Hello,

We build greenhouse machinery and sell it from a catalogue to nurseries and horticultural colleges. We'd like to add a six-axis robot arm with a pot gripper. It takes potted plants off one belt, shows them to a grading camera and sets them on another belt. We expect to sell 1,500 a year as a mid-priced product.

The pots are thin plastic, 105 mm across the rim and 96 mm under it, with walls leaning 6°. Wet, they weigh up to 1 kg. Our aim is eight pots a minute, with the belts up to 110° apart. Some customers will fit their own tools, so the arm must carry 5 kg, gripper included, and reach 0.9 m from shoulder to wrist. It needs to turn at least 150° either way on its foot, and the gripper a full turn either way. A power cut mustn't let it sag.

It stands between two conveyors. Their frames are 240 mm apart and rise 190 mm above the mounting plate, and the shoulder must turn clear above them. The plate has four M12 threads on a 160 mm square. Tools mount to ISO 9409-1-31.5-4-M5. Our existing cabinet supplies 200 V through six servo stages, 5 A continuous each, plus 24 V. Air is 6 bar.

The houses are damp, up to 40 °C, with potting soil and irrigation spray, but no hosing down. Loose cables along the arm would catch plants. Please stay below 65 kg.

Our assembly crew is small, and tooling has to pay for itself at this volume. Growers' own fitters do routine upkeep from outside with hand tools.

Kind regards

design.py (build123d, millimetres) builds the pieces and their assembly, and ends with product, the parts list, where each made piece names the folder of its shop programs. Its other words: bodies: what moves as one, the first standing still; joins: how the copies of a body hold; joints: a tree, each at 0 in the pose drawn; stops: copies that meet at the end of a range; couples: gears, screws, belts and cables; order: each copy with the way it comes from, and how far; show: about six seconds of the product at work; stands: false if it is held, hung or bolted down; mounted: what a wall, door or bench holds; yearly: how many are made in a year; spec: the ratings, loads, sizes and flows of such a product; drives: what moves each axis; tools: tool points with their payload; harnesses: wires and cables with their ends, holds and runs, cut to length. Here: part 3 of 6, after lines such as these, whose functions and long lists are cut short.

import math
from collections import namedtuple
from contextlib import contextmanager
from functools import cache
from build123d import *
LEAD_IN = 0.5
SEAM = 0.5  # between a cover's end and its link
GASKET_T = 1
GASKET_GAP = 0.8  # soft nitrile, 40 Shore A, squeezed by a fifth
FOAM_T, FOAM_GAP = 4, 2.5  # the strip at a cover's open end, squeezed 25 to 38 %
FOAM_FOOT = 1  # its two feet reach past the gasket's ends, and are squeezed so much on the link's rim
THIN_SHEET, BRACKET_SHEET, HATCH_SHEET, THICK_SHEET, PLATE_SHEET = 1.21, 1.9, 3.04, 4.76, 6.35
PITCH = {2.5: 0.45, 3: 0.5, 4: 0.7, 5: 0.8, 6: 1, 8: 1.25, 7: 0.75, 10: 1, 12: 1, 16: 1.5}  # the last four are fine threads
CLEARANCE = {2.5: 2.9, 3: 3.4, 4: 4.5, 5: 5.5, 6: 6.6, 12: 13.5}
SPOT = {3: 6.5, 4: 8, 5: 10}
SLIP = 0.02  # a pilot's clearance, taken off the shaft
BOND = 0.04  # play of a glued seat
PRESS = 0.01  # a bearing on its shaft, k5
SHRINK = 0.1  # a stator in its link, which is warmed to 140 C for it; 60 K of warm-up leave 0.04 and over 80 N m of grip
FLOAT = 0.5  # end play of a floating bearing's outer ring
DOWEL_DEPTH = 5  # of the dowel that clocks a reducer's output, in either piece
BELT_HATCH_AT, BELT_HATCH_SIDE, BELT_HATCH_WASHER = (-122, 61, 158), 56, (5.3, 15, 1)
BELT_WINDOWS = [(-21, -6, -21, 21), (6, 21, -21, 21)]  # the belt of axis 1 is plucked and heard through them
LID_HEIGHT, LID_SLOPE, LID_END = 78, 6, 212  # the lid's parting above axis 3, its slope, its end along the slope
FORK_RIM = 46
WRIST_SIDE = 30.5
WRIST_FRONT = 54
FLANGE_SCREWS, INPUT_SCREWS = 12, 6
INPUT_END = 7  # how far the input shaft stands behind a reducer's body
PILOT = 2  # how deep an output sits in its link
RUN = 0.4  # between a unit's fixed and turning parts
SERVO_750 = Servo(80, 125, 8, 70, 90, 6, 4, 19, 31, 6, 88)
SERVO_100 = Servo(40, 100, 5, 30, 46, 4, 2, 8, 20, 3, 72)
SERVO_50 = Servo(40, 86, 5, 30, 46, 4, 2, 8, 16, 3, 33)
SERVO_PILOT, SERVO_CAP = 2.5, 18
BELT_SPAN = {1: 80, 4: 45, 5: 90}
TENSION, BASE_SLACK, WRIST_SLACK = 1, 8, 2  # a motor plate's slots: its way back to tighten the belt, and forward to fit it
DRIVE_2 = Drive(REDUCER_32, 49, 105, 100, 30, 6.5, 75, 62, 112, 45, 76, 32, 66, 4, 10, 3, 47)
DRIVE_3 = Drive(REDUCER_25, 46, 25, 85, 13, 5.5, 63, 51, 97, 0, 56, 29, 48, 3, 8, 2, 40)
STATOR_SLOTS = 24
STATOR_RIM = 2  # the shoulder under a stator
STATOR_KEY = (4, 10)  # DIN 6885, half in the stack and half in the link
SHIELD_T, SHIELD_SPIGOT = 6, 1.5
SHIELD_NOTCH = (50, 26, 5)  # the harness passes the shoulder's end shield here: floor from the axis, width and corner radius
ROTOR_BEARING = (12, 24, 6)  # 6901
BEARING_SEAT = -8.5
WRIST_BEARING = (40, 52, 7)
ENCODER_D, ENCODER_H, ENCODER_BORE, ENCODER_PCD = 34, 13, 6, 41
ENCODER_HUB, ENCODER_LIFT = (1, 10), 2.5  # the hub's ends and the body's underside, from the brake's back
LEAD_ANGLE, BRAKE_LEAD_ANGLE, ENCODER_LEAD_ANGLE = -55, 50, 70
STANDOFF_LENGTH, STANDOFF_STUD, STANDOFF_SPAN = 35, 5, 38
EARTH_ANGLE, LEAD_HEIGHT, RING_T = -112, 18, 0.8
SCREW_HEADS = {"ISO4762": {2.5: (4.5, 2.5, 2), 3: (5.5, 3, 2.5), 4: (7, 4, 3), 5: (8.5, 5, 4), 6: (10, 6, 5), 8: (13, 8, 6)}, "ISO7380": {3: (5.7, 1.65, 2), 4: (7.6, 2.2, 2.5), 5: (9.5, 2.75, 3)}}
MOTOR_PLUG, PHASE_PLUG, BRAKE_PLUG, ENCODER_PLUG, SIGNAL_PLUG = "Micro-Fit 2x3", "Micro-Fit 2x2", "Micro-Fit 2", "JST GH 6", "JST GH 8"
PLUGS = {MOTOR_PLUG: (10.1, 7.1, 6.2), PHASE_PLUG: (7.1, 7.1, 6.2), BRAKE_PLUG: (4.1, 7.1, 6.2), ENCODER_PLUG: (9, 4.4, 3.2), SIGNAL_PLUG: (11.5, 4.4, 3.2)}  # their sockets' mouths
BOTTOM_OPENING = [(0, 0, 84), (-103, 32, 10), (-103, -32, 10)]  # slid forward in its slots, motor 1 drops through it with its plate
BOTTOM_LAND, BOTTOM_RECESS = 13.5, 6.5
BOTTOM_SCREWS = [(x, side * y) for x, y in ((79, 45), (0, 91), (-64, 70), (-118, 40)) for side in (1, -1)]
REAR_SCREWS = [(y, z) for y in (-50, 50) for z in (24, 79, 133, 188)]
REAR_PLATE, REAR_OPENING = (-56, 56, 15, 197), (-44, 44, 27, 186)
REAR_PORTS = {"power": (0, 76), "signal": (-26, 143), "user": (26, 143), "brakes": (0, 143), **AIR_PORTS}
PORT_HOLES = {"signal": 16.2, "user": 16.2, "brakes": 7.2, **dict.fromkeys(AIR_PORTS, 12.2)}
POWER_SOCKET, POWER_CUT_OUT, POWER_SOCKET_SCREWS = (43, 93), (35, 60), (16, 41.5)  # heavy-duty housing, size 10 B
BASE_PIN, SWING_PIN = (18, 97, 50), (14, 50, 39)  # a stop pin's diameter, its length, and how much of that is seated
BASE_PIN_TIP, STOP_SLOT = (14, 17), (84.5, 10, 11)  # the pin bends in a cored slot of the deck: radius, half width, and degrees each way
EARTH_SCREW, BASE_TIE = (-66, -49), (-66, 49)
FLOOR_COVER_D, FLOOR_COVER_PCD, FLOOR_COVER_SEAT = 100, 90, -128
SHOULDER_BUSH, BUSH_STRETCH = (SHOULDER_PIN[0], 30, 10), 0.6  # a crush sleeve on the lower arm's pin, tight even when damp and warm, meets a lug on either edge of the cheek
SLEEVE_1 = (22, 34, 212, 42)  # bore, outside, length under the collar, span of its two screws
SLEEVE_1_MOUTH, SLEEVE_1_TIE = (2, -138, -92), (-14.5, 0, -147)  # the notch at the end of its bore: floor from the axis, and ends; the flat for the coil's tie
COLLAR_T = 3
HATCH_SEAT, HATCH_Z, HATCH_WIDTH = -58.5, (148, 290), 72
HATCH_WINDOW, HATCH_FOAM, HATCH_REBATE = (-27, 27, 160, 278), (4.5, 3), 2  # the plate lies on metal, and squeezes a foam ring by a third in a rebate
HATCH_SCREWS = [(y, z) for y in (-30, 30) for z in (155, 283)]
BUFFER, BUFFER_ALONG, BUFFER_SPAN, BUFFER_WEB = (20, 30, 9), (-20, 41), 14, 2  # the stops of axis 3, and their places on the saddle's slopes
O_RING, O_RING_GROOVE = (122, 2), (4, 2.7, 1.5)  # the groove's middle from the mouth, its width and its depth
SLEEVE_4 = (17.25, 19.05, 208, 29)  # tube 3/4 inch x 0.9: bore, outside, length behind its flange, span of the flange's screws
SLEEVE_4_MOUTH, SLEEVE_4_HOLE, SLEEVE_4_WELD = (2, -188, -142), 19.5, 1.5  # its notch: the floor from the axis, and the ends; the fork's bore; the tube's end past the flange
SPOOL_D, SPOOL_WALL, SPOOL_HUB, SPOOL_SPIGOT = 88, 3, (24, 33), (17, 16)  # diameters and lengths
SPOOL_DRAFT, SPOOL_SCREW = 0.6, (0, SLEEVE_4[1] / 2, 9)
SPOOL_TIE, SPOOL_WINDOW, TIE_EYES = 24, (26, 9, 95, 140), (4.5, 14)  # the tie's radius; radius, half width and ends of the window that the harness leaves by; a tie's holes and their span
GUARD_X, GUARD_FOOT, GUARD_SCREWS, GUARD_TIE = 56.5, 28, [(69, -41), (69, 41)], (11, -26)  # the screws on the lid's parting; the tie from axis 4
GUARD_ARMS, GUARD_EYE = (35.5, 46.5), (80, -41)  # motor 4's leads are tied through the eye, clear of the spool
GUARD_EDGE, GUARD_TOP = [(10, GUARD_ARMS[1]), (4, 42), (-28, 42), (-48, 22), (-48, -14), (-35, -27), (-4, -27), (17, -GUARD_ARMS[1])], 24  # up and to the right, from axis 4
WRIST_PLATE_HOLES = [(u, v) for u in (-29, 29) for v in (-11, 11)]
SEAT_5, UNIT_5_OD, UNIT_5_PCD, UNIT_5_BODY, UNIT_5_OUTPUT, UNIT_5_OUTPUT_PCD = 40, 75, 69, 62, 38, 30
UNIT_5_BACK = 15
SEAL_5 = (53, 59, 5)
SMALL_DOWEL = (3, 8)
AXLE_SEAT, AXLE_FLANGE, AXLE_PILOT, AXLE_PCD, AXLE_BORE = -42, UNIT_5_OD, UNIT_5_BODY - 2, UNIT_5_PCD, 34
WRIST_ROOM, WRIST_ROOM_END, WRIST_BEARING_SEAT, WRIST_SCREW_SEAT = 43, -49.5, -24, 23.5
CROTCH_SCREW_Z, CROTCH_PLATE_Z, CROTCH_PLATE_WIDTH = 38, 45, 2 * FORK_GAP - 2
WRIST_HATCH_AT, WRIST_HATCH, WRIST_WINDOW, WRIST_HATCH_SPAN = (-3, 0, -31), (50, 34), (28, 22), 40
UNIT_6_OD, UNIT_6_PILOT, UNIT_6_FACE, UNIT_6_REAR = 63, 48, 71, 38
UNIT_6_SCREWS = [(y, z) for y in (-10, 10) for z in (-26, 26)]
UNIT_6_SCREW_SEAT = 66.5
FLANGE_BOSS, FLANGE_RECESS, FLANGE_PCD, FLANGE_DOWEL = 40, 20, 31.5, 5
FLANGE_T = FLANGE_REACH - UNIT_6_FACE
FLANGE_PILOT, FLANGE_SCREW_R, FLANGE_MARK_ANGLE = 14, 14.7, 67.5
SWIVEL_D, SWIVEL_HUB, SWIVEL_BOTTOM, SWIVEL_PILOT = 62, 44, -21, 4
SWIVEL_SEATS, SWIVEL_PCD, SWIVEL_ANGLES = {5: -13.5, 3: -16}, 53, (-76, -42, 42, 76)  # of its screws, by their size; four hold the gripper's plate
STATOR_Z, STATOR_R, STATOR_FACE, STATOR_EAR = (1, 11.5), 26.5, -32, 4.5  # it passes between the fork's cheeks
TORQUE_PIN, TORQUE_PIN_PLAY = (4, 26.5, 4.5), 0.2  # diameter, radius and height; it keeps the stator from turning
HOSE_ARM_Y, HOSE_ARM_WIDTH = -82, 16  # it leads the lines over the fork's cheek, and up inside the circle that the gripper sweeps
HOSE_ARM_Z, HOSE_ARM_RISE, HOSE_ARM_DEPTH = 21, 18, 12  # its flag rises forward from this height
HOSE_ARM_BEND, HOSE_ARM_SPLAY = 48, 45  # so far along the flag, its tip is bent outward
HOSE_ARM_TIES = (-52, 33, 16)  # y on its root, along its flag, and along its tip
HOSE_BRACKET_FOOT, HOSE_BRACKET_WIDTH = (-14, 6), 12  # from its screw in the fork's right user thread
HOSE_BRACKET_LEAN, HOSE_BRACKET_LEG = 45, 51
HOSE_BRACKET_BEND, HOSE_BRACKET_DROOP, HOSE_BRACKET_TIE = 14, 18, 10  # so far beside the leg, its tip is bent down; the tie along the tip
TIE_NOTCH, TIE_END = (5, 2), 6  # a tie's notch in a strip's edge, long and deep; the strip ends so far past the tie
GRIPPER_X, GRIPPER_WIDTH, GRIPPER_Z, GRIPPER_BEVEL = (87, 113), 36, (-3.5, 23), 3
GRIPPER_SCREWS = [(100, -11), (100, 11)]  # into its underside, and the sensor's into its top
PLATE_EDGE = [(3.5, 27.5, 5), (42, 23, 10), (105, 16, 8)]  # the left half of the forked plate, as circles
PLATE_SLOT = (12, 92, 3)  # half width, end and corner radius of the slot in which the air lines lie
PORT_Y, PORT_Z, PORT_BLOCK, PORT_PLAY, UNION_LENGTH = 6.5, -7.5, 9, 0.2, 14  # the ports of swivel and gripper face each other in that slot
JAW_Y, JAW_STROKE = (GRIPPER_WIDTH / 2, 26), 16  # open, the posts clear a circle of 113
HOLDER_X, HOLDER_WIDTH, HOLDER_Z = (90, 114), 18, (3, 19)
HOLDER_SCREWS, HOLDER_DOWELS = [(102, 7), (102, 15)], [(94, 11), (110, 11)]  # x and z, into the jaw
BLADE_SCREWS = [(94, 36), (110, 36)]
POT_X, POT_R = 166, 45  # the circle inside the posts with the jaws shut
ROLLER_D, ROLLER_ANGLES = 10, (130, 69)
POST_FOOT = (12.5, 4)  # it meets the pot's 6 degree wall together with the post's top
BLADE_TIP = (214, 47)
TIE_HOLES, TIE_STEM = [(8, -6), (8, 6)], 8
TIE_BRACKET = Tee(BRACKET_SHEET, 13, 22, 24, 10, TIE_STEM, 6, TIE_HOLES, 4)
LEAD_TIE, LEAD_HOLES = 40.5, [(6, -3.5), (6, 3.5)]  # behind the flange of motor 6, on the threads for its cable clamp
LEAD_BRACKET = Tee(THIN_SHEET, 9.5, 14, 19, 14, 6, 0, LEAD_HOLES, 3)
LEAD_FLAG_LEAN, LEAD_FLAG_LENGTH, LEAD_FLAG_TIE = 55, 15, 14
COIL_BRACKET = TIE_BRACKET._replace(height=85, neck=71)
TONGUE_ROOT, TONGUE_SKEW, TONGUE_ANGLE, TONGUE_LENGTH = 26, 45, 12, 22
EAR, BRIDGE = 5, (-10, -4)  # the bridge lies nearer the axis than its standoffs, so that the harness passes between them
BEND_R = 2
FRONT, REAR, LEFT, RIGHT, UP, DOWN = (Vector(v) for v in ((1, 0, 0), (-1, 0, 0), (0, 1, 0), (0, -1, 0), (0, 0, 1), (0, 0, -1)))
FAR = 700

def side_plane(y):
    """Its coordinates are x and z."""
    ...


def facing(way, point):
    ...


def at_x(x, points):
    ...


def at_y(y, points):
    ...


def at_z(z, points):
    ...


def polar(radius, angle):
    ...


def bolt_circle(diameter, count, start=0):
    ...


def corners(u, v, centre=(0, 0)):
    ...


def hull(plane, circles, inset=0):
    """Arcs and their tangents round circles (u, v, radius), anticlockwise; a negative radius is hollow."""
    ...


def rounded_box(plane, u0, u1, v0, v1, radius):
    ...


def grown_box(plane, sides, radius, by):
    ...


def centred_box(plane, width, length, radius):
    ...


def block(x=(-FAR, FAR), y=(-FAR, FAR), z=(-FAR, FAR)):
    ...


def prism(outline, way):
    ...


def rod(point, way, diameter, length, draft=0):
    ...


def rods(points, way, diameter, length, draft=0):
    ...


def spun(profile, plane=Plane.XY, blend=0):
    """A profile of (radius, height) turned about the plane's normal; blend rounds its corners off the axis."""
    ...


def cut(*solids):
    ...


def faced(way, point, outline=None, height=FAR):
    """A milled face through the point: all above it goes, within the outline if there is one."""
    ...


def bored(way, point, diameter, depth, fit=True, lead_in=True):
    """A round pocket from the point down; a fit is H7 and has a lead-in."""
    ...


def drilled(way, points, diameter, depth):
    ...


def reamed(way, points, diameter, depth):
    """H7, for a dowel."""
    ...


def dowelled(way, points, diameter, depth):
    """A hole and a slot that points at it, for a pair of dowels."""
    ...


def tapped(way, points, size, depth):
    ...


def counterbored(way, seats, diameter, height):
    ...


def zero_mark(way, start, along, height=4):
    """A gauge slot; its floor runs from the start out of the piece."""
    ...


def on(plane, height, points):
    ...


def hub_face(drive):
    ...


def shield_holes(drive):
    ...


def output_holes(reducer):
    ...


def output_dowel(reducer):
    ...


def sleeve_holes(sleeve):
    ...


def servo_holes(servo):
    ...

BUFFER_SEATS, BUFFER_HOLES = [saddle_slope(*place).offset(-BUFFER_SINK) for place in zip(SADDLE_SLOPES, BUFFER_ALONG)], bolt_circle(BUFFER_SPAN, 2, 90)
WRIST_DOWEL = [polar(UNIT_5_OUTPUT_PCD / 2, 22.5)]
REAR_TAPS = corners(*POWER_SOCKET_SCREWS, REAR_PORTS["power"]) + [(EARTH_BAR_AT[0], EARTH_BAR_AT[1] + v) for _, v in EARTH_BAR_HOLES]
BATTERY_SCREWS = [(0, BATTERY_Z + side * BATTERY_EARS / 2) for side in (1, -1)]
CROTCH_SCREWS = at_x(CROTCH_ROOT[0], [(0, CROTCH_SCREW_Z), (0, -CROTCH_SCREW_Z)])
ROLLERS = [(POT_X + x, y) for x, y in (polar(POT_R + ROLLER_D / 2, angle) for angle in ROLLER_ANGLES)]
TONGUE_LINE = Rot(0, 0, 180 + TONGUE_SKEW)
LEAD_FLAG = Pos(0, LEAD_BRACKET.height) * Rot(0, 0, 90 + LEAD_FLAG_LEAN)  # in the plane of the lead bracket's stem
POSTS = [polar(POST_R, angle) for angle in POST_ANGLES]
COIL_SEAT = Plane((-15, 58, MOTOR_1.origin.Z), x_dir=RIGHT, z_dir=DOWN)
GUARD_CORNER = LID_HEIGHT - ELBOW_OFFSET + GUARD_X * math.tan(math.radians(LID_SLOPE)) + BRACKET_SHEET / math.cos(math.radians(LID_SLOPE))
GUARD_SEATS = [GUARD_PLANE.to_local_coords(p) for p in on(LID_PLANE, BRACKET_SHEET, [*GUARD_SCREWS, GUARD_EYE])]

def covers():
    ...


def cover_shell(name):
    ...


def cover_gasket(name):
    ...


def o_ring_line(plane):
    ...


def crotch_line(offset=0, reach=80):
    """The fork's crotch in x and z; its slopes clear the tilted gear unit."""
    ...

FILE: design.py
def make_wrist_belt_cover():
    return cover_shell("Wrist belt cover")


def make_wrist_cable_cover():
    return cover_shell("Wrist cable cover")


def make_shoulder_cable_gasket():
    return cover_gasket("Shoulder cable cover")


def make_shoulder_gear_gasket():
    return cover_gasket("Shoulder gear cover")


def make_elbow_cable_gasket():
    return cover_gasket("Elbow cable cover")


def make_elbow_gear_gasket():
    return cover_gasket("Elbow gear cover")


def make_lid_gasket():
    return cover_gasket("Elbow lid")


def cover_strip(name):
    """Closed-cell foam, glued to a cover's open end; drawn free, in the middle of its gap. The gasket's ends press into its feet, which shuts the seal's corners."""
    cover = covers()[name]
    end = cover.ends[0]
    arch = end.to_local_coords(cover_shell(name).faces().filter_by(GeomType.PLANE).sort_by(Axis(end.origin, end.z_dir))[0])
    down = end.to_local_coords(end.origin - cover.rim.z_dir).project_to_plane(Plane.XY).normalized()
    feet = [Face.extrude(edge, down * (GASKET_GAP + FOAM_FOOT)) for edge in arch.edges().sort_by(Axis((0, 0, 0), down))[-2:]]
    with BuildPart() as strip:
        extrude([arch, *feet], amount=FOAM_T, dir=UP)
    return strip.part


def make_lid_strip():
    return cover_strip("Elbow lid")


def make_shoulder_strip():
    return cover_strip("Shoulder gear cover")


def make_elbow_strip():
    return cover_strip("Elbow gear cover")


def make_wrist_gasket():
    """The same on both sides."""
    return cover_gasket("Wrist belt cover")


# ---------------------------------------------------------------- Hatches; plates, flat gaskets and brackets

def holes(points, diameter):
    """Round holes for a sketch."""
    return [Face(Wire.make_circle(diameter / 2, Plane((x, y, 0)))) for x, y in points]


def slots(points, width, angle, slack):
    """The driven pulley lies at the angle."""
    return [Face(hull(Plane.XY, [(x + u, y + v, width / 2) for u, v in (polar(TENSION, angle), polar(-slack, angle))])) for x, y in points]


def flat(outline, cut_outs, thickness):
    with BuildPart() as plate:
        with BuildSketch():
            add(Face(outline))
            add(cut_outs, mode=Mode.SUBTRACT)
        extrude(amount=thickness)
    return plate.part


def make_bottom_plate():
    return flat(hull(Plane.XY, BOTTOM_OPENING, -BOTTOM_LAND), holes(BOTTOM_SCREWS, CLEARANCE[4]), HATCH_SHEET)

def make_bottom_gasket():
    return flat(hull(Plane.XY, BOTTOM_OPENING, -BOTTOM_LAND), [Face(hull(Plane.XY, BOTTOM_OPENING, -SEAM)), *holes(BOTTOM_SCREWS, CLEARANCE[4])], GASKET_T)


def make_connector_plate():
    (y, z), (width, height) = REAR_PORTS["power"], POWER_CUT_OUT
    cut_outs = [Face(rounded_box(Plane.XY, y - width / 2, y + width / 2, z - height / 2, z + height / 2, 2))]
    cut_outs += [hole for port, d in PORT_HOLES.items() for hole in holes([REAR_PORTS[port]], d)]
    return flat(rounded_box(Plane.XY, *REAR_PLATE, 8), cut_outs + holes(REAR_SCREWS, CLEARANCE[4]) + holes(REAR_TAPS, 4), THICK_SHEET)


def make_connector_gasket():
    return flat(rounded_box(Plane.XY, *REAR_PLATE, 8), [Face(rounded_box(Plane.XY, *REAR_OPENING, 10)), *holes(REAR_SCREWS, CLEARANCE[4])], GASKET_T)


def make_battery_hatch():
    return flat(rounded_box(Plane.XY, -HATCH_WIDTH / 2, HATCH_WIDTH / 2, *HATCH_Z, 6.5), holes(HATCH_SCREWS, CLEARANCE[4]) + holes(BATTERY_SCREWS, 3), HATCH_SHEET)


def make_hatch_gasket():
    """Closed-cell EPDM, drawn free; its 0.1 MPa bow the hatch by 0.1."""
    width, thickness = HATCH_FOAM
    inner, outer = (grown_box(Plane.XY, HATCH_WINDOW, 8, 0.75 + by) for by in (0, width))
    return flat(outer, [Face(inner)], thickness)


def make_belt_hatch():
    return flat(centred_box(Plane.XY, BELT_HATCH_SIDE, BELT_HATCH_SIDE, 7), holes([(0, 0)], CLEARANCE[5]), HATCH_SHEET)


def make_belt_hatch_gasket():
    cut_outs = [Face(rounded_box(Plane.XY, *window, 6.5)) for window in BELT_WINDOWS] + holes([(0, 0)], CLEARANCE[5])
    return flat(centred_box(Plane.XY, BELT_HATCH_SIDE, BELT_HATCH_SIDE, 7), cut_outs, GASKET_T)


def make_wrist_hatch():
    return flat(centred_box(Plane.XY, *WRIST_HATCH, 4.5), holes(bolt_circle(WRIST_HATCH_SPAN, 2), CLEARANCE[3]), BRACKET_SHEET)


def make_floor_cover():
    return flat(Wire.make_circle(FLOOR_COVER_D / 2), holes(bolt_circle(FLOOR_COVER_PCD, 4, 45), CLEARANCE[3]), BRACKET_SHEET)


def make_floor_gasket():
    cut_outs = holes(bolt_circle(FLOOR_COVER_PCD, 4, 45), CLEARANCE[3]) + holes([(0, 0)], 2 * FLOOR_COVER_PCD - FLOOR_COVER_D)
    return flat(Wire.make_circle(FLOOR_COVER_D / 2), cut_outs, GASKET_T)


def base_plate_taps():
    """For the coil bracket, the earth screw and the tie mount, from the motor's axis."""
    return [(p.X + BELT_SPAN[1], p.Y) for p in on(COIL_SEAT, 0, TIE_HOLES) + at_z(0, [EARTH_SCREW, BASE_TIE])]


def make_base_motor_plate():
    """Its slots tension the belt; its front is hollowed round the cable way."""
    posts = [(x + BELT_SPAN[1], y) for x, y in POSTS]
    rear = servo_holes(SERVO_750)[1:3]
    outline = hull(Plane.XY, [(*posts[0], 10), *[(*p, 8) for p in rear], (*posts[-1], 10), (BELT_SPAN[1], 0, -SLEEVE_1[1] / 2 - BASE_SLACK - 1)])
    cut_outs = holes([(0, 0)], SERVO_750.pilot + 0.2) + holes(servo_holes(SERVO_750), 6) + holes(base_plate_taps(), 4) + slots(posts, CLEARANCE[6], 0, BASE_SLACK)
    return flat(outline, cut_outs, PLATE_SHEET)


def make_wrist_motor_plate():
    (u, v), ear = WRIST_PLATE_HOLES[-1], servo_holes(SERVO_100)[0][0]
    quarter = [(u, v, 6), (ear, ear, 5)]
    outline = hull(Plane.XY, [(a * x, b * y, r) for a, b in corners(1, 1) for x, y, r in quarter[:: a * b]])
    return flat(outline, holes([(0, 0)], SERVO_100.pilot + 0.2) + holes(servo_holes(SERVO_100), 4) + slots(WRIST_PLATE_HOLES, CLEARANCE[3], 90, WRIST_SLACK), THICK_SHEET)


def folded(line, thickness, width):
    """A strip on the left of a line in x and z, bent at its corners."""
    points = [Vector(p) for p in line]
    ways = [(b - a).normalized() for a, b in zip(points, points[1:])]
    normals = [Vector(-way.Y, way.X) for way in ways]
    far = [p + (a + b) * (thickness / (1 + a.dot(b))) for p, a, b in zip(points, normals[:1] + normals, normals + normals[-1:])]
    section = Face(Wire.make_polygon(points + far[::-1]))
    for k in range(1, len(points) - 1):
        inner, outer = (far[k], points[k]) if ways[k - 1].cross(ways[k]).Z > 0 else (points[k], far[k])
        for corner, radius in ((inner, BEND_R), (outer, BEND_R + thickness)):
            section = section.fillet_2d(radius, [section.vertices().sort_by_distance(corner)[0]])
    return Solid.extrude(side_plane(-width / 2) * section, LEFT * width)


def tee_bracket(tee):
    with BuildPart() as bracket:
        add(folded([(0, tee.height), (0, 0), (tee.foot, 0)], tee.sheet, tee.width))
        cut(*[block(y=(side * tee.stem / 2, side * tee.width), z=(tee.neck, tee.height - tee.bar)) for side in (1, -1)])
        with Locations(*tee.holes):
            Hole(CLEARANCE[tee.screw] / 2)
    return bracket.part


def make_tie_bracket():
    """The harness is tied along the bar of its T."""
    return tee_bracket(TIE_BRACKET)


def lead_flag():
    return LEAD_FLAG * Face(hull(Plane.XY, [(x, 0, LEAD_BRACKET.stem / 2) for x in (0, LEAD_FLAG_LENGTH)]))


def make_lead_bracket():
    """It stands on motor 6 and reaches through the stub axle; the motor's leads are tied along its flag, which leads them into their coil."""
    with BuildPart() as bracket:
        add(tee_bracket(LEAD_BRACKET))
        extrude(Plane.YZ * lead_flag(), amount=LEAD_BRACKET.sheet, dir=FRONT)
    return bracket.part


def make_coil_bracket():
    """It hangs from motor 1's plate, and holds the fixed end of the harness's coil."""
    return tee_bracket(COIL_BRACKET)


def tie_eyes(place, angle):
    return [(place[0] + u, place[1] + v) for u, v in bolt_circle(TIE_EYES[1], 2, angle)]


def guard_blank(end):
    """The plate, with its two arms straight and so long."""
    inner, outer = GUARD_ARMS
    blank = Face(Wire.make_polygon([(end, outer), *GUARD_EDGE, (end, -outer), (end, -inner), (GUARD_TOP, -inner), (GUARD_TOP, inner), (end, inner)]))
    return blank.fillet_2d(3, blank.vertices().filter_by(lambda corner: corner.X < end - 1)).cut(*holes(tie_eyes(GUARD_TIE, 90), TIE_EYES[0])).face()


def make_coil_guard():
    """It hangs across the elbow housing behind the spool, keeps the coil on it, and holds the coil's fixed end."""
    rise, reach = polar(GUARD_FOOT, 90 - LID_SLOPE)
    with BuildPart() as guard:
        add(folded([(-SPOOL_D, 0), (GUARD_CORNER, 0), (GUARD_CORNER + rise, reach)], BRACKET_SHEET, 2 * GUARD_ARMS[1]))
        extrude(guard_blank(SPOOL_D), amount=2 * GUARD_FOOT, dir=UP, mode=Mode.INTERSECT)
        cut(*rods(GUARD_SEATS, Vector(-reach, 0, rise).normalized(), CLEARANCE[4], BRACKET_SHEET))
    return guard.part


def make_crossing_bracket():
    """It bridges two standoffs; its tongue leads the harness out of the drum and round the axis, into its coil."""
    reach, rise = polar(TONGUE_LENGTH, TONGUE_ANGLE)
    with BuildPart() as bracket:
        add(TONGUE_LINE * folded([(0, 0), (TONGUE_ROOT, 0), (TONGUE_ROOT + reach, rise)], BRACKET_SHEET, TIE_STEM))
        add(block((BRIDGE[0], EAR), (-STANDOFF_SPAN / 2 - EAR, STANDOFF_SPAN / 2 + EAR), (0, BRACKET_SHEET)))
        cut(block(x=(BRIDGE[1], FAR), y=(EAR - STANDOFF_SPAN / 2, STANDOFF_SPAN / 2 - EAR)))
        with Locations(*bolt_circle(STANDOFF_SPAN, 2, 90)):
            Hole(CLEARANCE[4] / 2)
    return bracket.part


def make_crotch_plate():
    """Bedded in sealant, it closes the window through which the fork is screwed to its reducer."""
    with BuildPart() as plate:
        add(folded(crotch_line(0, CROTCH_PLATE_Z)[::-1], THIN_SHEET, CROTCH_PLATE_WIDTH))
        with Locations(*[facing(FRONT, p) for p in CROTCH_SCREWS]):
            Hole(CLEARANCE[3] / 2)
    return plate.part


# ---------------------------------------------------------------- Turned pieces of the joints. In a frameless drive z = 0 is the brake's face

def stator_seat(drive):
    return -SHIELD_T - 2 - drive.winding


def input_end(drive):
    return hub_face(drive) - SHIELD_T + drive.reducer.depth + INPUT_END


def input_grip(reducer):
    """What an input screw of M4 x 12 or M3 x 10 clamps."""
    return 5 + reducer.input_screw / 2


def standoffs(drive):
    return [(drive.bracket, side * STANDOFF_SPAN / 2) for side in (1, -1)]


def earth_screw(drive):
    return polar(drive.bracket + 3, EARTH_ANGLE)


def motor_lead(drive):
    return polar(drive.stator / 2 - 7, LEAD_ANGLE)


def key_plane(drive):
    """On the floor of the rotor shaft's keyway, DIN 6885."""
    return Plane((drive.brake_bore / 2 - 0.6 * drive.key, 0, drive.brake_bore / 2 + 4), x_dir=UP, z_dir=FRONT)


def key_outline(plane, width, length):
    return hull(plane, [(u, v, width / 2) for u, v in bolt_circle(length - width, 2)])


def stator_key_plane(drive):
    """On the floor of the stack's keyway, which lies over a tooth."""
    out = Vector(polar(1, 90 - drive.clock))
    return Plane(out * (drive.stator - STATOR_KEY[0]) / 2 + UP * (stator_seat(drive) - drive.stack / 2), x_dir=UP, z_dir=out)


def stepped(steps, end):
    """The outline of round steps, each (diameter, where it starts), with a lead-in on every outer corner and a ramp at a slight step."""
    stops = [z for _, z in steps[1:]] + [end]
    points = []
    for k, ((d, z), stop) in enumerate(zip(steps, stops)):
        r, before, after = d / 2, steps[k - 1][0] if k else 0, steps[k + 1][0] if k + 1 < len(steps) else 0
        points += [(r - LEAD_IN, z), (r, z + LEAD_IN)] if before < d - 2 * LEAD_IN else [(r, z)]
        points += [(r, stop - LEAD_IN), (r - LEAD_IN, stop)] if after < d - 2 * LEAD_IN else [(r, stop - 2 * (after < d + 2 * LEAD_IN))]
    return points


def turned(steps, end, bore=0):
    start, r = steps[0][1], bore / 2
    inside = [(r + LEAD_IN, end), (r, end - LEAD_IN), (r, start + LEAD_IN), (r + LEAD_IN, start)] if bore else [(0, end), (0, start)]
    return spun(stepped(steps, end) + inside)


def rotor_shaft(drive):
    reducer, end, collar = drive.reducer, input_end(drive), stator_seat(drive) + 2
    steps = [(drive.rotor - BOND, end - 3), (drive.rotor + 4, collar), (15, collar + 1.5), (ROTOR_BEARING[0] + PRESS, BEARING_SEAT), (drive.brake_bore - SLIP, -2),
             (ENCODER_BORE - SLIP, drive.brake_length + ENCODER_HUB[0])]
    screws, tip = bolt_circle(reducer.input_pcd, INPUT_SCREWS), drive.brake_length + ENCODER_HUB[1] - 3
    with BuildPart() as shaft:
        add(turned(steps, tip))
        tapped(UP, [Vector(0, 0, tip)], 3, 6)
        bored(DOWN, (0, 0, end - 3), reducer.input, 3)
        counterbored(UP, at_z(end + input_grip(reducer), screws), SPOT[reducer.input_screw], collar + 1.5 - end - input_grip(reducer))
        drilled(DOWN, at_z(end, screws), CLEARANCE[reducer.input_screw], input_grip(reducer) + 0.5)
        faced(FRONT, key_plane(drive).origin, key_outline(key_plane(drive), drive.key, drive.brake_bore), 0.6 * drive.key)
    return shaft.part


def end_shield(drive):
    """It holds the rotor's floating bearing, and the brake disc rubs on its face."""
    steps = [(ROTOR_BEARING[1] + 8, BEARING_SEAT - LEAD_IN), (drive.stator - 2 * STATOR_RIM - SLIP, -SHIELD_T - SHIELD_SPIGOT), (drive.shield_pcd + 9, -SHIELD_T)]
    with BuildPart() as shield:
        add(turned(steps, 0, ROTOR_BEARING[1] - 3))
        bored(DOWN, (0, 0, BEARING_SEAT - LEAD_IN), ROTOR_BEARING[1], ROTOR_BEARING[2] + LEAD_IN + FLOAT)
        drilled(UP, at_z(0, shield_holes(drive)), CLEARANCE[5], SHIELD_T + 1)
        drilled(UP, at_z(0, [motor_lead(drive)]), 16, SHIELD_T + 2)
        tapped(UP, at_z(0, bolt_circle(drive.brake_pcd, 3)), drive.brake_screw, SHIELD_T + 3.5)
        tapped(UP, at_z(0, standoffs(drive) + [earth_screw(drive)]), 4, SHIELD_T + 3.5)
        if drive is DRIVE_2:
            (floor, width, radius), past_face = SHIELD_NOTCH, Plane.XY.offset(LEAD_IN)
            faced(DOWN, past_face.origin, rounded_box(past_face, floor, floor + width, -width / 2, width / 2, radius))
    return shield.part


def make_shoulder_rotor_shaft():
    return rotor_shaft(DRIVE_2)


def make_elbow_rotor_shaft():
    return rotor_shaft(DRIVE_3)


def make_shoulder_end_shield():
    return end_shield(DRIVE_2)


def make_elbow_end_shield():
    return end_shield(DRIVE_3)


def make_base_cable_sleeve():
    """Screwed to the swing, it carries the harness through the spinning input shaft without twist; the harness's coil winds round its solid end."""
    (bore, outside, length, span), (floor, low, high), (x, _, z) = SLEEVE_1, SLEEVE_1_MOUTH, SLEEVE_1_TIE
    r = bore / 2
    with BuildPart() as sleeve:
        add(turned([(outside - 0.4, -length), (outside - 0.1, -8), (span + 8, 0)], COLLAR_T))
        cut(spun([(0, low - 0.36 * r), (r, low), (r, COLLAR_T - LEAD_IN), (r + LEAD_IN, COLLAR_T), (0, COLLAR_T)]))
        faced(LEFT, (0, floor, 0), rounded_box(side_plane(floor), -outside, outside, low, high, 10))
        faced(REAR, SLEEVE_1_TIE, rounded_box(Plane.YZ.offset(x), -outside, outside, z - 8.25, low + 5, 10))
        tapped(REAR, [Vector(SLEEVE_1_TIE)], 4, 10.5)
        with Locations(*at_z(COLLAR_T, sleeve_holes(SLEEVE_1))):
            Hole(CLEARANCE[3] / 2)
    return sleeve.part


def make_forearm_cable_sleeve():
    """It turns with the fork, and carries the harness through the spinning input shaft and under motor 4 without twist."""
    (bore, outside, length, _), (floor, *ends) = SLEEVE_4, SLEEVE_4_MOUTH
    with BuildPart() as sleeve:
        add(tube(bore, outside, -length, HATCH_SHEET + SLEEVE_4_WELD))
        faced(FRONT, (floor, 0, 0), rounded_box(Plane.YZ.offset(floor), -outside, outside, *ends, 5))
        cut(rod(Vector(SPOOL_SCREW) + DOWN * length, RIGHT, CLEARANCE[4], 2))
    return sleeve.part


def make_sleeve_flange():
    _, outside, _, span = SLEEVE_4
    return flat(Wire.make_circle(span / 2 + 4), holes([(0, 0)], outside + 0.15) + holes(sleeve_holes(SLEEVE_4), CLEARANCE[3]), HATCH_SHEET)


def spool_moulding():
    (hub, length), (spigot, depth), (middle, half, *ends) = SPOOL_HUB, SPOOL_SPIGOT, SPOOL_WINDOW
    t, r, slope = SPOOL_WALL, hub / 2, math.tan(math.radians(SPOOL_DRAFT))
    lean, tip = length * slope, spigot / 2 - depth * slope
    profile = [(0, -t), (r - t - lean, -t), (r - t, -t - length), (r - lean, -t - length), (r, -t - 2), (r + 2, -t), (SPOOL_D / 2, -t), (SPOOL_D / 2, 0), (spigot / 2, 0),
               (tip, depth - LEAD_IN), (tip - LEAD_IN, depth), (spigot / 4 + lean, depth), (spigot / 4, 0), (0, 0)]
    with BuildPart() as spool:
        add(spun(profile))
        cut(prism(hull(Plane.XY, [(*polar(middle, angle), half) for angle in ends]), DOWN * t))
        cut(*rods(at_z(0, tie_eyes((-SPOOL_TIE, 0), 0)), DOWN, TIE_EYES[0], t))
    return spool.part


def make_coil_spool():
    """Its spigot plugs the forearm's sleeve. The harness's coil winds round its hub, is tied to its flange, and leaves by the window."""
    with BuildPart() as spool:
        add(spool_moulding())
        cut(rod(SPOOL_SCREW, RIGHT, 4, SLEEVE_4[1]))
    return spool.part


def make_base_stop_pin():
    """Soft and long, so that an overrun of axis 1 bends it and spares the castings."""
    (diameter, length, _), (tip, tip_length) = BASE_PIN, BASE_PIN_TIP
    with BuildPart() as pin:
        add(turned([(diameter - BOND, 0), (tip, length - tip_length)], length))
    return pin.part


def make_stub_axle():
    """The wrist's second bearing runs on it, and the wires of motor 6 pass through it. z = 0 is its seat in the fork."""
    flange, end = FORK_RIM + AXLE_SEAT, WRIST_BEARING_SEAT - AXLE_SEAT
    journal, seal = end - WRIST_BEARING[2], -AXLE_SEAT - WRIST_SIDE - SEAL_5[2]
    with BuildPart() as axle:
        add(turned([(AXLE_FLANGE, -flange), (AXLE_PILOT - SLIP, 0), (SEAL_5[0], seal), (WRIST_BEARING[0] + 4, journal - 1), (WRIST_BEARING[0] + 2 * PRESS, journal)], end, AXLE_BORE))
        drilled(DOWN, at_z(-flange, bolt_circle(AXLE_PCD, 4, 45)), CLEARANCE[3], flange + 0.5)
    return axle.part


def flange_screws():
    return bolt_circle(2 * FLANGE_SCREW_R, 4)[1:]


def make_tool_flange():
    with BuildPart() as flange:
        add(turned([(FLANGE_PILOT - SLIP, -FLANGE_T - PILOT), (FLANGE_BOSS, -FLANGE_T)], 0))
        bored(UP, (0, 0, 0), FLANGE_RECESS, 6)
        tapped(UP, at_z(0, bolt_circle(FLANGE_PCD, 4, 45)), 5, 8)
        reamed(UP, [Vector(FLANGE_PCD / 2, 0, 0)], FLANGE_DOWEL, 7)
        counterbored(UP, at_z(-5, flange_screws()), 7.5, 5)
        drilled(UP, at_z(-5, flange_screws()), CLEARANCE[4], FLANGE_T - 4.5)
        zero_mark(UP, (*polar(FLANGE_BOSS / 2 - 1.5, FLANGE_MARK_ANGLE), -4), polar(1, FLANGE_MARK_ANGLE))
    return flange.part


# ---------------------------------------------------------------- Gripper, and the two holders of its hose

PLATE_BOTTOM = GRIPPER_Z[0] - PLATE_SHEET
PLATE_SCREWS = [polar(SWIVEL_PCD / 2, angle) for angle in SWIVEL_ANGLES]
HOSE_ARM_SCREWS = [(side * (STATOR_R - STATOR_EAR), STATOR_FACE + STATOR_EAR) for side in (-1, 1)]
ARM_ROOT = Plane.XY.offset(STATOR_Z[0] - BRACKET_SHEET)
ARM_FLAG = side_plane(HOSE_ARM_Y)
BRACKET_LEG = Plane(Pos(HOSE_BRACKET_FOOT[1], 0) * Rot(0, -HOSE_BRACKET_LEAN, 0))
# In the planes of flag and leg, with x along the strip: the flag's middle line, and where the bends of the two tips begin
FLAG_LINE = Pos(0, HOSE_ARM_Z) * Rot(0, 0, HOSE_ARM_RISE)
FLAG_END = FLAG_LINE * Pos(HOSE_ARM_BEND, 0)
LEG_END = Pos(HOSE_BRACKET_LEG, -HOSE_BRACKET_BEND) * Rot(0, 0, -90)


def bend_axis(angle):
    """Of a bend that begins at x = 0; a positive angle folds up."""
    return Axis((0, 0, BRACKET_SHEET + BEND_R), RIGHT) if angle > 0 else Axis((0, 0, -BEND_R), LEFT)


def past_bend(angle):
    centre = bend_axis(angle).position
    return Pos(centre) * Rot(0, -angle, 0) * Pos(-centre)


def tie_notches(place, width, angle=0):
    """In both edges of a strip that runs at the angle."""
    length, depth = TIE_NOTCH
    return [Pos(place) * Rot(0, 0, angle) * Face(centred_box(Plane((0, side * width / 2, 0)), length, 2 * depth, 1)) for side in (1, -1)]


def rounded_outline(points):
    """A face within corners (x, y), or (x, y, radius)."""
    face = Face(Wire.make_polygon([p[:2] for p in points]))
    for x, y, radius in (p for p in points if p[2:]):
        face = face.fillet_2d(radius, [face.vertices().sort_by_distance((x, y, 0))[0]])
    return face


def tip_blank(width, tie):
    reach, side = tie + TIE_END, width / 2
    return rounded_outline([(0, -side), (reach, -side, 2), (reach, side, 2), (0, side)]).cut(*tie_notches((tie, 0), width)).face()


def bent_tip(width, tie, angle):
    """A strip's last bend, and the notched end beyond it."""
    section = Face(Wire.make_polygon(at_x(0, [(-width / 2, 0), (width / 2, 0), (width / 2, BRACKET_SHEET), (-width / 2, BRACKET_SHEET)])))
    return Solid.revolve(section, abs(angle), bend_axis(angle)) + past_bend(angle) * Solid.extrude(tip_blank(width, tie), UP * BRACKET_SHEET)


def strip_end(place, width):
    return [tuple((place * Pos(0, side * width / 2)).position)[:2] for side in (-1, 1)]


def hose_arm_flats():
    """Root and flag, each in its own plane and up to its bends."""
    half, end, foot, ear = HOSE_ARM_WIDTH / 2, HOSE_ARM_Y + BEND_R, STATOR_Z[0] + BEND_R, STATOR_FACE + 2 * STATOR_EAR
    edge = [(half, end), (half, STATOR_FACE, 4), (STATOR_R, STATOR_FACE, 4), (STATOR_R, ear, 4)]
    root = rounded_outline(edge + [(-x, *rest) for x, *rest in edge[::-1]])
    root = root.cut(*holes(HOSE_ARM_SCREWS, CLEARANCE[3]), *tie_notches((0, HOSE_ARM_TIES[0]), HOSE_ARM_WIDTH, 90))
    run, rise = polar(1, HOSE_ARM_RISE)
    knee = (HOSE_ARM_DEPTH / 2 - half * rise) / run
    flag = rounded_outline([(-half, foot), (half, foot), (half, HOSE_ARM_Z - knee, 6), *strip_end(FLAG_END, HOSE_ARM_DEPTH), (-half, HOSE_ARM_Z + knee, 16)])
    return root.face(), flag.cut(*[FLAG_LINE * notch for notch in tie_notches((HOSE_ARM_TIES[1], 0), HOSE_ARM_DEPTH)]).face()


def make_hose_arm():
    """Screwed under the swivel's stator, it holds the loop's lower end beside the fork and above the fingers."""
    knee = Axis((0, HOSE_ARM_Y + BEND_R, STATOR_Z[0] + BEND_R), REAR)
    with BuildPart() as arm:
        root, _ = [extrude(plane * face, amount=BRACKET_SHEET, dir=plane.z_dir) for plane, face in zip((ARM_ROOT, ARM_FLAG), hose_arm_flats())]
        revolve(root.faces().sort_by(Axis.Y)[0], knee, 90)
        add(ARM_FLAG.location * FLAG_END * bent_tip(HOSE_ARM_DEPTH, HOSE_ARM_TIES[2], HOSE_ARM_SPLAY))
    return arm.part


def hose_bracket_leg(start):
    """From so far along the leg, and round its corner up to the tip's bend."""
    half = HOSE_BRACKET_WIDTH / 2
    return rounded_outline([(start, half), (start, -half), (HOSE_BRACKET_LEG - half, -half, 4), *strip_end(LEG_END, HOSE_BRACKET_WIDTH), (HOSE_BRACKET_LEG + half, half, 12)])


def make_hose_bracket():
    """It holds the loop's upper end nearly along axis 5, outside the circle that the hose arm sweeps."""
    knee = BRACKET_LEG.from_local_coords((HOSE_BRACKET_WIDTH, 0, 0))
    with BuildPart() as bracket:
        add(folded([*[(x, 0) for x in HOSE_BRACKET_FOOT], (knee.X, knee.Z)], BRACKET_SHEET, HOSE_BRACKET_WIDTH))
        extrude(BRACKET_LEG * hose_bracket_leg(HOSE_BRACKET_WIDTH), amount=BRACKET_SHEET, dir=BRACKET_LEG.z_dir)
        add(BRACKET_LEG.location * LEG_END * bent_tip(HOSE_BRACKET_WIDTH, HOSE_BRACKET_TIE, -HOSE_BRACKET_DROOP))
        Hole(CLEARANCE[4] / 2)
    return bracket.part


def make_gripper_plate():
    """Its fork slides round the swivel's hub; the air lines lie sunk in its slot, so that the hose arm passes over them."""
    half, end, r = PLATE_SLOT
    hub = SWIVEL_HUB / 2 + PORT_PLAY
    left = [*PLATE_EDGE[::-1], (0, 0, -hub), (math.ceil(math.sqrt((hub + r) ** 2 - (half + r) ** 2)), half + r, r), (end - r, half - r, -r)]
    outline = hull(Plane.XY, left + [(x, -y, radius) for x, y, radius in left[::-1]])
    return flat(outline, holes(PLATE_SCREWS, 3) + holes(GRIPPER_SCREWS, CLEARANCE[4]), PLATE_SHEET)


def make_finger_holder():
    (x0, x1), (z0, z1), inner = HOLDER_X, HOLDER_Z, JAW_Y[1]
    with BuildPart() as holder:
        add(block((x0, x1), (inner, inner + HOLDER_WIDTH), (z0, z1)))
        fillet(holder.edges().filter_by(Axis.Z), 2)
        tapped(UP, at_z(z1, BLADE_SCREWS), 3, z1 - z0 + 1.5)
        drilled(RIGHT, at_y(inner, HOLDER_SCREWS), CLEARANCE[4], HOLDER_WIDTH + 0.5)
        dowelled(RIGHT, at_y(inner, HOLDER_DOWELS), SMALL_DOWEL[0], SMALL_DOWEL[1] / 2 + 0.5)
    return holder.part


def make_finger_plate():
    (x, y), rear, front = BLADE_SCREWS[0], *ROLLERS
    outline = hull(Plane.XY, [(x + 1, y, 6), (*rear, 4.5), (POT_X, 0, -POT_R - 0.3), (*front, 4.5), (*BLADE_TIP, 3), (POT_X, 20, 39)])
    return flat(outline, holes(BLADE_SCREWS + ROLLERS, CLEARANCE[3]), HATCH_SHEET)


def make_grip_post():
    """Two stand between the blades of each finger and take the pot at two heights under its rim, so that it cannot tip."""
    height = HOLDER_Z[1] - HOLDER_Z[0]
    with BuildPart() as post:
        add(turned([(POST_FOOT[0], 0), (ROLLER_D, POST_FOOT[1])], height))
        Hole(3 / 2)
    return post.part



def tube(bore, outside, low, high):
    return spun([(bore / 2, low), (outside / 2, low), (outside / 2, high), (bore / 2, high)])


def hexagon(across_flats, low, high):
    return prism(Wire.make_polygon(at_z(low, bolt_circle(across_flats / math.cos(math.radians(30)), 6))), UP * (high - low))


def square(side, radius, low, high):
    return prism(rounded_box(Plane.XY.offset(low), -side / 2, side / 2, -side / 2, side / 2, radius), UP * (high - low))


def keyed(diameter, key, low, high, play=0):
    """A shaft with its key; with play, the bore for it."""
    return [tube(0, diameter, low, high), block((0, diameter / 2 + 0.4 * key + play), (-key / 2, key / 2), (low, high))]


def threads(size, points, start, end, male=False):
    return [{"male": male, "d": size, "pitch": PITCH[size], "from": [x, y, start], "to": [x, y, end]} for x, y in points]


def threaded(holes):
    ends = [(Vector(hole["from"]), Vector(hole["to"]), hole["d"]) for hole in holes]
    cut(*[rod(a, (b - a).normalized(), d, (b - a).length) for a, b, d in ends])


def socket(plane, plug):
    """The mouth for a plug."""
    width, height, depth = PLUGS[plug]
    return plane * block((-width / 2, width / 2), (-height / 2, height / 2), (-depth, 1))


def shroud(plane, plug, length):
    width, height, _ = PLUGS[plug]
    return plane * block((-width / 2 - 0.8, width / 2 + 0.8), (-height / 2 - 0.8, height / 2 + 0.8), (-length, 0))


def make_ring(bore, outside, height):
    with BuildPart() as ring:
        add(tube(bore, outside, 0, height))
    return ring.part

def make_bush(bore, outside, length):
    """Drawn free inside."""
    return make_ring(bore - BUSH_STRETCH, outside, length)


def make_buffer():
    with BuildPart() as buffer:
        extrude(Face(centred_box(Plane.XY, *BUFFER[:2], 3)), amount=BUFFER[2])
        counterbored(UP, at_z(BUFFER_WEB, BUFFER_HOLES), SPOT[3], BUFFER[2])
        with Locations(*BUFFER_HOLES):
            Hole(CLEARANCE[3] / 2)
    return buffer.part


def make_inner_ring(bore, outside, width):
    return make_ring(bore, bore + 0.32 * (outside - bore), width)


def make_outer_ring(bore, outside, width):
    """With its balls and shields."""
    with BuildPart() as ring:
        add([tube(outside - 0.32 * (outside - bore), outside, 0, width), tube(bore + 0.32 * (outside - bore) + 0.1, outside, 0.3, width - 0.3)])
    return ring.part


def make_screw(standard):
    kind, size = standard.split(" M")
    d, length = map(float, size.split("x"))
    head, height, key = SCREW_HEADS[kind][d]
    crown = [(head / 2, 0.9 * height), (0.45 * head, height)] if kind == "ISO4762" else [(head / 2, 0.15 * height), (0.4 * head, 0.65 * height), (0.24 * head, height)]
    with BuildPart() as screw:
        add(spun([(0, -length), (0.38 * d, -length), (d / 2, 0.12 * d - length), (d / 2, 0), (head / 2, 0), *crown, (0, height)]))
        cut(hexagon(key, 0.45 * height, height))
    return screw.part


def make_set_screw(d, length):
    with BuildPart() as screw:
        add(turned([(d, -length)], 0))
        cut(hexagon(d / 2, -d / 2, 0))
    return screw.part


def make_dowel(d, length, *_):
    with BuildPart() as dowel:
        add(turned([(d, 0)], length))
    return dowel.part


def make_standoff():
    with BuildPart() as standoff:
        add([hexagon(7, 0, STANDOFF_LENGTH), tube(0, 4, -STANDOFF_STUD, 0)])
        cut(tube(0, 4, STANDOFF_LENGTH - 8, STANDOFF_LENGTH))
    return standoff.part


def make_key(width, length):
    with BuildPart() as key:
        extrude(Face(key_outline(Plane.XY, width, length)), amount=width)
    return key.part


def make_extender_seal():
    """An O-ring, laid along its groove; its cord is drawn free."""
    line = o_ring_line(Plane.XY)
    with BuildPart() as ring:
        sweep(Face(Wire.make_circle(O_RING[1] / 2, Plane(line @ 0, z_dir=line % 0))), line)
    return ring.part


def make_face_seal(bore, outside, height):
    """Drawn free: it grips its seat, and its lip presses on the next link's face."""
    r0, r1 = bore / 2, outside / 2
    with BuildPart() as seal:
        add(spun([(r0, 0), (r1, 0), (r1, height - 3), (r0 + 1.4, height - 3), (r1, height - 0.6), (r1 - 0.6, height), (r0, height - 2.6)]))
    return seal.part


def make_reducer_housing(reducer):
    with BuildPart() as housing:
        add(turned([(reducer.body - SLIP, -reducer.depth), (reducer.od, 0), (reducer.body, reducer.flange)], reducer.face - PILOT - 1, reducer.input + 2 * RUN))
        cut(tube(0, reducer.output + 2 * RUN, 2, reducer.face))
        with Locations(*bolt_circle(reducer.pcd, FLANGE_SCREWS)):
            Hole(CLEARANCE[reducer.screw] / 2)
    return housing.part


def output_threads(reducer):
    return threads(reducer.output_screw, output_holes(reducer), reducer.face, reducer.face - 2 * reducer.output_screw - 1.5)


def make_reducer_output(reducer):
    with BuildPart() as output:
        add(turned([(reducer.output - SLIP, 2 + RUN)], reducer.face, reducer.shaft + 2 * RUN))
        threaded(output_threads(reducer))
        cut(*rods(at_z(reducer.face, output_dowel(reducer)), DOWN, 4, DOWEL_DEPTH))
    return output.part


def input_threads(reducer):
    end = -reducer.depth - INPUT_END
    return threads(reducer.input_screw, bolt_circle(reducer.input_pcd, INPUT_SCREWS), end, end + 1.75 * reducer.input_screw)


def make_reducer_input(reducer):
    with BuildPart() as shaft:
        add(turned([(reducer.input - SLIP, -reducer.depth - INPUT_END), (reducer.shaft, 2)], reducer.face - 1, reducer.bore))
        threaded(input_threads(reducer))
    return shaft.part


def make_wrist_reducer_housing():
    side = WRIST_SIDE - SEAT_5
    with BuildPart() as housing:
        add(turned([(SEAL_5[0], side + 1.5), (UNIT_5_BODY - SLIP, side + SEAL_5[2]), (UNIT_5_OD, 0), (UNIT_5_BODY, FORK_RIM - SEAT_5)], UNIT_5_BACK, SERVO_100.shaft + 2 * RUN))
        cut(tube(0, UNIT_5_OUTPUT + 2 * RUN, -SEAT_5, 6 + RUN))
        with Locations(*bolt_circle(UNIT_5_PCD, 8)):
            Hole(CLEARANCE[3] / 2)
    return housing.part


def wrist_output_threads():
    face = WRIST_SIDE - PILOT - SEAT_5
    return threads(3, bolt_circle(UNIT_5_OUTPUT_PCD, 8), face, face + 6)


def make_wrist_reducer_output():
    with BuildPart() as output:
        add(turned([(UNIT_5_OUTPUT - SLIP, WRIST_SIDE - PILOT - SEAT_5)], 1 - RUN))
        threaded(wrist_output_threads())
        cut(*rods(at_z(WRIST_SIDE - PILOT - SEAT_5, WRIST_DOWEL), UP, SMALL_DOWEL[0], SMALL_DOWEL[1] / 2))
    return output.part


def make_wrist_reducer_input():
    end = FORK_RIM - SEAT_5 + SERVO_100.shaft_length
    with BuildPart() as shaft:
        add([tube(0, UNIT_5_OUTPUT, 1, 6), tube(0, SERVO_100.shaft, 6, end), *keyed(SERVO_100.shaft, SERVO_100.key, UNIT_5_BACK + 1, end)])
    return shaft.part


def gear_unit_threads():
    return threads(SERVO_50.screw, servo_holes(SERVO_50), 0, 8)


def make_flange_reducer_housing():
    """z = 0 is the motor's flange."""
    seat, face = WRIST_FRONT - UNIT_6_REAR, UNIT_6_FACE - UNIT_6_REAR
    with BuildPart() as housing:
        add([square(SERVO_50.side, 4, 0, seat - 8), turned([(UNIT_6_PILOT - SLIP, seat - 8), (UNIT_6_OD, seat)], face - 1)])
        cut(tube(0, SERVO_50.pilot, 0, face), tube(0, FLANGE_BOSS + 2 + 2 * RUN, seat + 2, face))
        threaded(gear_unit_threads())
        counterbored(UP, at_z(UNIT_6_SCREW_SEAT - UNIT_6_REAR, UNIT_6_SCREWS), 6, 5)
        counterbored(UP, at_z(seat, UNIT_6_SCREWS), CLEARANCE[3], face)
        cut(rod((-TORQUE_PIN[1], 0, face - 1), DOWN, TORQUE_PIN[0] + TORQUE_PIN_PLAY, TORQUE_PIN[2]))
        zero_mark(UP, (*polar(UNIT_6_PILOT / 2, FLANGE_MARK_ANGLE - 90), face - 2), polar(1, FLANGE_MARK_ANGLE - 90))
    return housing.part


def flange_threads():
    face = UNIT_6_FACE - UNIT_6_REAR
    return threads(4, flange_screws(), face, face - 8)


def make_flange_reducer_output():
    face = UNIT_6_FACE - UNIT_6_REAR
    with BuildPart() as output:
        add(turned([(FLANGE_BOSS + 2, WRIST_FRONT - UNIT_6_REAR + 2 + RUN)], face))
        bored(UP, (0, 0, face), FLANGE_PILOT, PILOT + 1)
        threaded(flange_threads())
    return output.part


def make_flange_reducer_input():
    with BuildPart() as hub:
        add(tube(0, SERVO_50.pilot - 2 * RUN, 6, WRIST_FRONT - UNIT_6_REAR + 2))
        cut(*keyed(SERVO_50.shaft, SERVO_50.key, 0, FAR, 0.2))
    return hub.part


def servo_sockets(servo):
    """For power and brake, and for the encoder."""
    return [Plane((servo.side / 2, 0, z - servo.sockets), x_dir=LEFT, z_dir=FRONT) for z in (4, -5)]


LEAD_SEAT = Plane((SERVO_50.side / 2, 0, -LEAD_TIE), x_dir=DOWN, z_dir=FRONT)


def clamp_threads():
    return [{"male": False, "d": 3, "pitch": PITCH[3], "from": list(p), "to": list(p + REAR * 5.5)} for p in on(LEAD_SEAT, 0, LEAD_HOLES)]


def servo_mouths(servo):
    return [socket(plane, plug) for plane, plug in zip(servo_sockets(servo), (MOTOR_PLUG, ENCODER_PLUG))]


def make_servo_case(servo):
    with BuildPart() as case:
        add([square(servo.side, servo.side / 10, SERVO_CAP - servo.length, 0), turned([(servo.pilot - SLIP, -1)], SERVO_PILOT)])
        for x, y in bolt_circle(servo.pcd, 4, 45):
            cut(prism(hull(Plane.XY.offset(-servo.flange), [(x, y, servo.screw), (2 * x, 2 * y, 3 * servo.screw)]), DOWN * servo.length))
        cut(tube(0, servo.shaft + 0.1, -servo.length, SERVO_PILOT), tube(0, servo.side / 2 + 2 * RUN, -servo.length, -servo.flange), *servo_mouths(servo))
        if servo is SERVO_50:
            threaded(clamp_threads())
        with Locations(*servo_holes(servo)):
            Hole(CLEARANCE[servo.screw] / 2)
    return case.part


def make_servo_encoder(servo):
    with BuildPart() as cap:
        add(turned([(servo.side / 2 + 14, -servo.length)], SERVO_CAP - servo.length))
        cut(*servo_mouths(servo))
    return cap.part


def make_servo_rotor(servo):
    with BuildPart() as rotor:
        add(turned([(servo.side / 2, SERVO_CAP - servo.length + RUN), (servo.shaft, -servo.flange - RUN)], servo.shaft_length))
        add(keyed(servo.shaft, servo.key, servo.flange + 1, servo.shaft_length - 1))
    return rotor.part


def pitch_radius(pulley):
    return pulley.teeth * pulley.pitch / math.tau


def pulley_width(pulley):
    return pulley.belt + 1.5 + 2 * pulley.rim


def toothed(pulley, rims):
    """z = 0 is the middle of the belt. Without a rim, a pulley slides into its belt from that side."""
    tip, half, r = pitch_radius(pulley) - pulley.land, pulley_width(pulley) / 2, 0.32 * pulley.pitch
    with BuildSketch(Plane.XY.offset(-half), mode=Mode.PRIVATE) as teeth:
        Circle(tip)
        with PolarLocations(tip - pulley.groove + r, pulley.teeth):
            Circle(r, mode=Mode.SUBTRACT)
    rim = 2 * pitch_radius(pulley) + 3.5
    return [Solid.extrude(teeth.sketch.face(), UP * 2 * half), *[tube(0, rim, *sorted((side * half, side * (half - pulley.rim)))) for side in rims]]


def set_screw_seat(pulley, servo):
    """In the hub or, if there is none, sunk between the teeth."""
    return Vector(0, servo.shaft / 2 + 5, -(pulley_width(pulley) + pulley.hub) / 2 if pulley.hub else 0)


def set_screw_thread(pulley, servo):
    seat = set_screw_seat(pulley, servo)
    return [{"male": False, "d": 3, "pitch": PITCH[3], "from": [0, seat.Y if pulley.hub else pitch_radius(pulley), seat.Z], "to": [0, servo.shaft / 2 - 0.5, seat.Z]}]


def make_keyed_pulley(pulley, servo, rims=(-1,)):
    with BuildPart() as wheel:
        add([*toothed(pulley, rims), tube(0, servo.shaft + 10, -pulley_width(pulley) / 2 - pulley.hub, 0)])
        cut(*keyed(servo.shaft, servo.key, -FAR, FAR, 0.2))
        threaded(set_screw_thread(pulley, servo))
    return wheel.part


def ring_seat(pulley):
    """From the middle of the belt to the reducer's input end."""
    return pulley_width(pulley) / 2 - pulley.recess


def make_ring_pulley(pulley, reducer):
    screws, seat = bolt_circle(reducer.input_pcd, INPUT_SCREWS), ring_seat(pulley)
    with BuildPart() as wheel:
        add(toothed(pulley, [1]))
        cut(tube(0, reducer.bore, -FAR, FAR), tube(0, reducer.input, seat, FAR))
        counterbored(DOWN, at_z(seat - input_grip(reducer), screws), SPOT[reducer.input_screw] - 0.5, pulley_width(pulley))
        with Locations(*screws):
            Hole(CLEARANCE[reducer.input_screw] / 2)
    return wheel.part


def make_belt(pulley, span, slack=0):
    """Round two like pulleys along x; its teeth are drawn on the free spans."""
    land = pitch_radius(pulley) - pulley.land
    with BuildPart() as belt:
        with BuildSketch():
            with Locations((span / 2, 0)):
                SlotCenterToCenter(span, 2 * land + 0.7 * pulley.pitch)
                SlotCenterToCenter(span, 2 * land, mode=Mode.SUBTRACT)
                with GridLocations(pulley.pitch, 2 * land, int((span - slack) / pulley.pitch) - 4, 2):
                    Circle(0.3 * pulley.pitch)
        extrude(amount=pulley.belt / 2, both=True)
    return belt.part


def stator_slots(drive):
    return PolarLocations(drive.air / 2 + 5, STATOR_SLOTS, 90 - drive.clock + 180 / STATOR_SLOTS)


def make_stator_stack(drive):
    seat, half = stator_seat(drive), STATOR_KEY[0] / 2
    with BuildPart() as stack:
        add(tube(drive.air, drive.stator + SHRINK, seat - drive.stack, seat))
        cut(stator_key_plane(drive) * block(y=(-half, half), z=(0, FAR)))
        with Locations((0, 0, seat - drive.stack / 2)), stator_slots(drive):
            Box(6, 4.5, drive.stack, mode=Mode.SUBTRACT)
    return stack.part
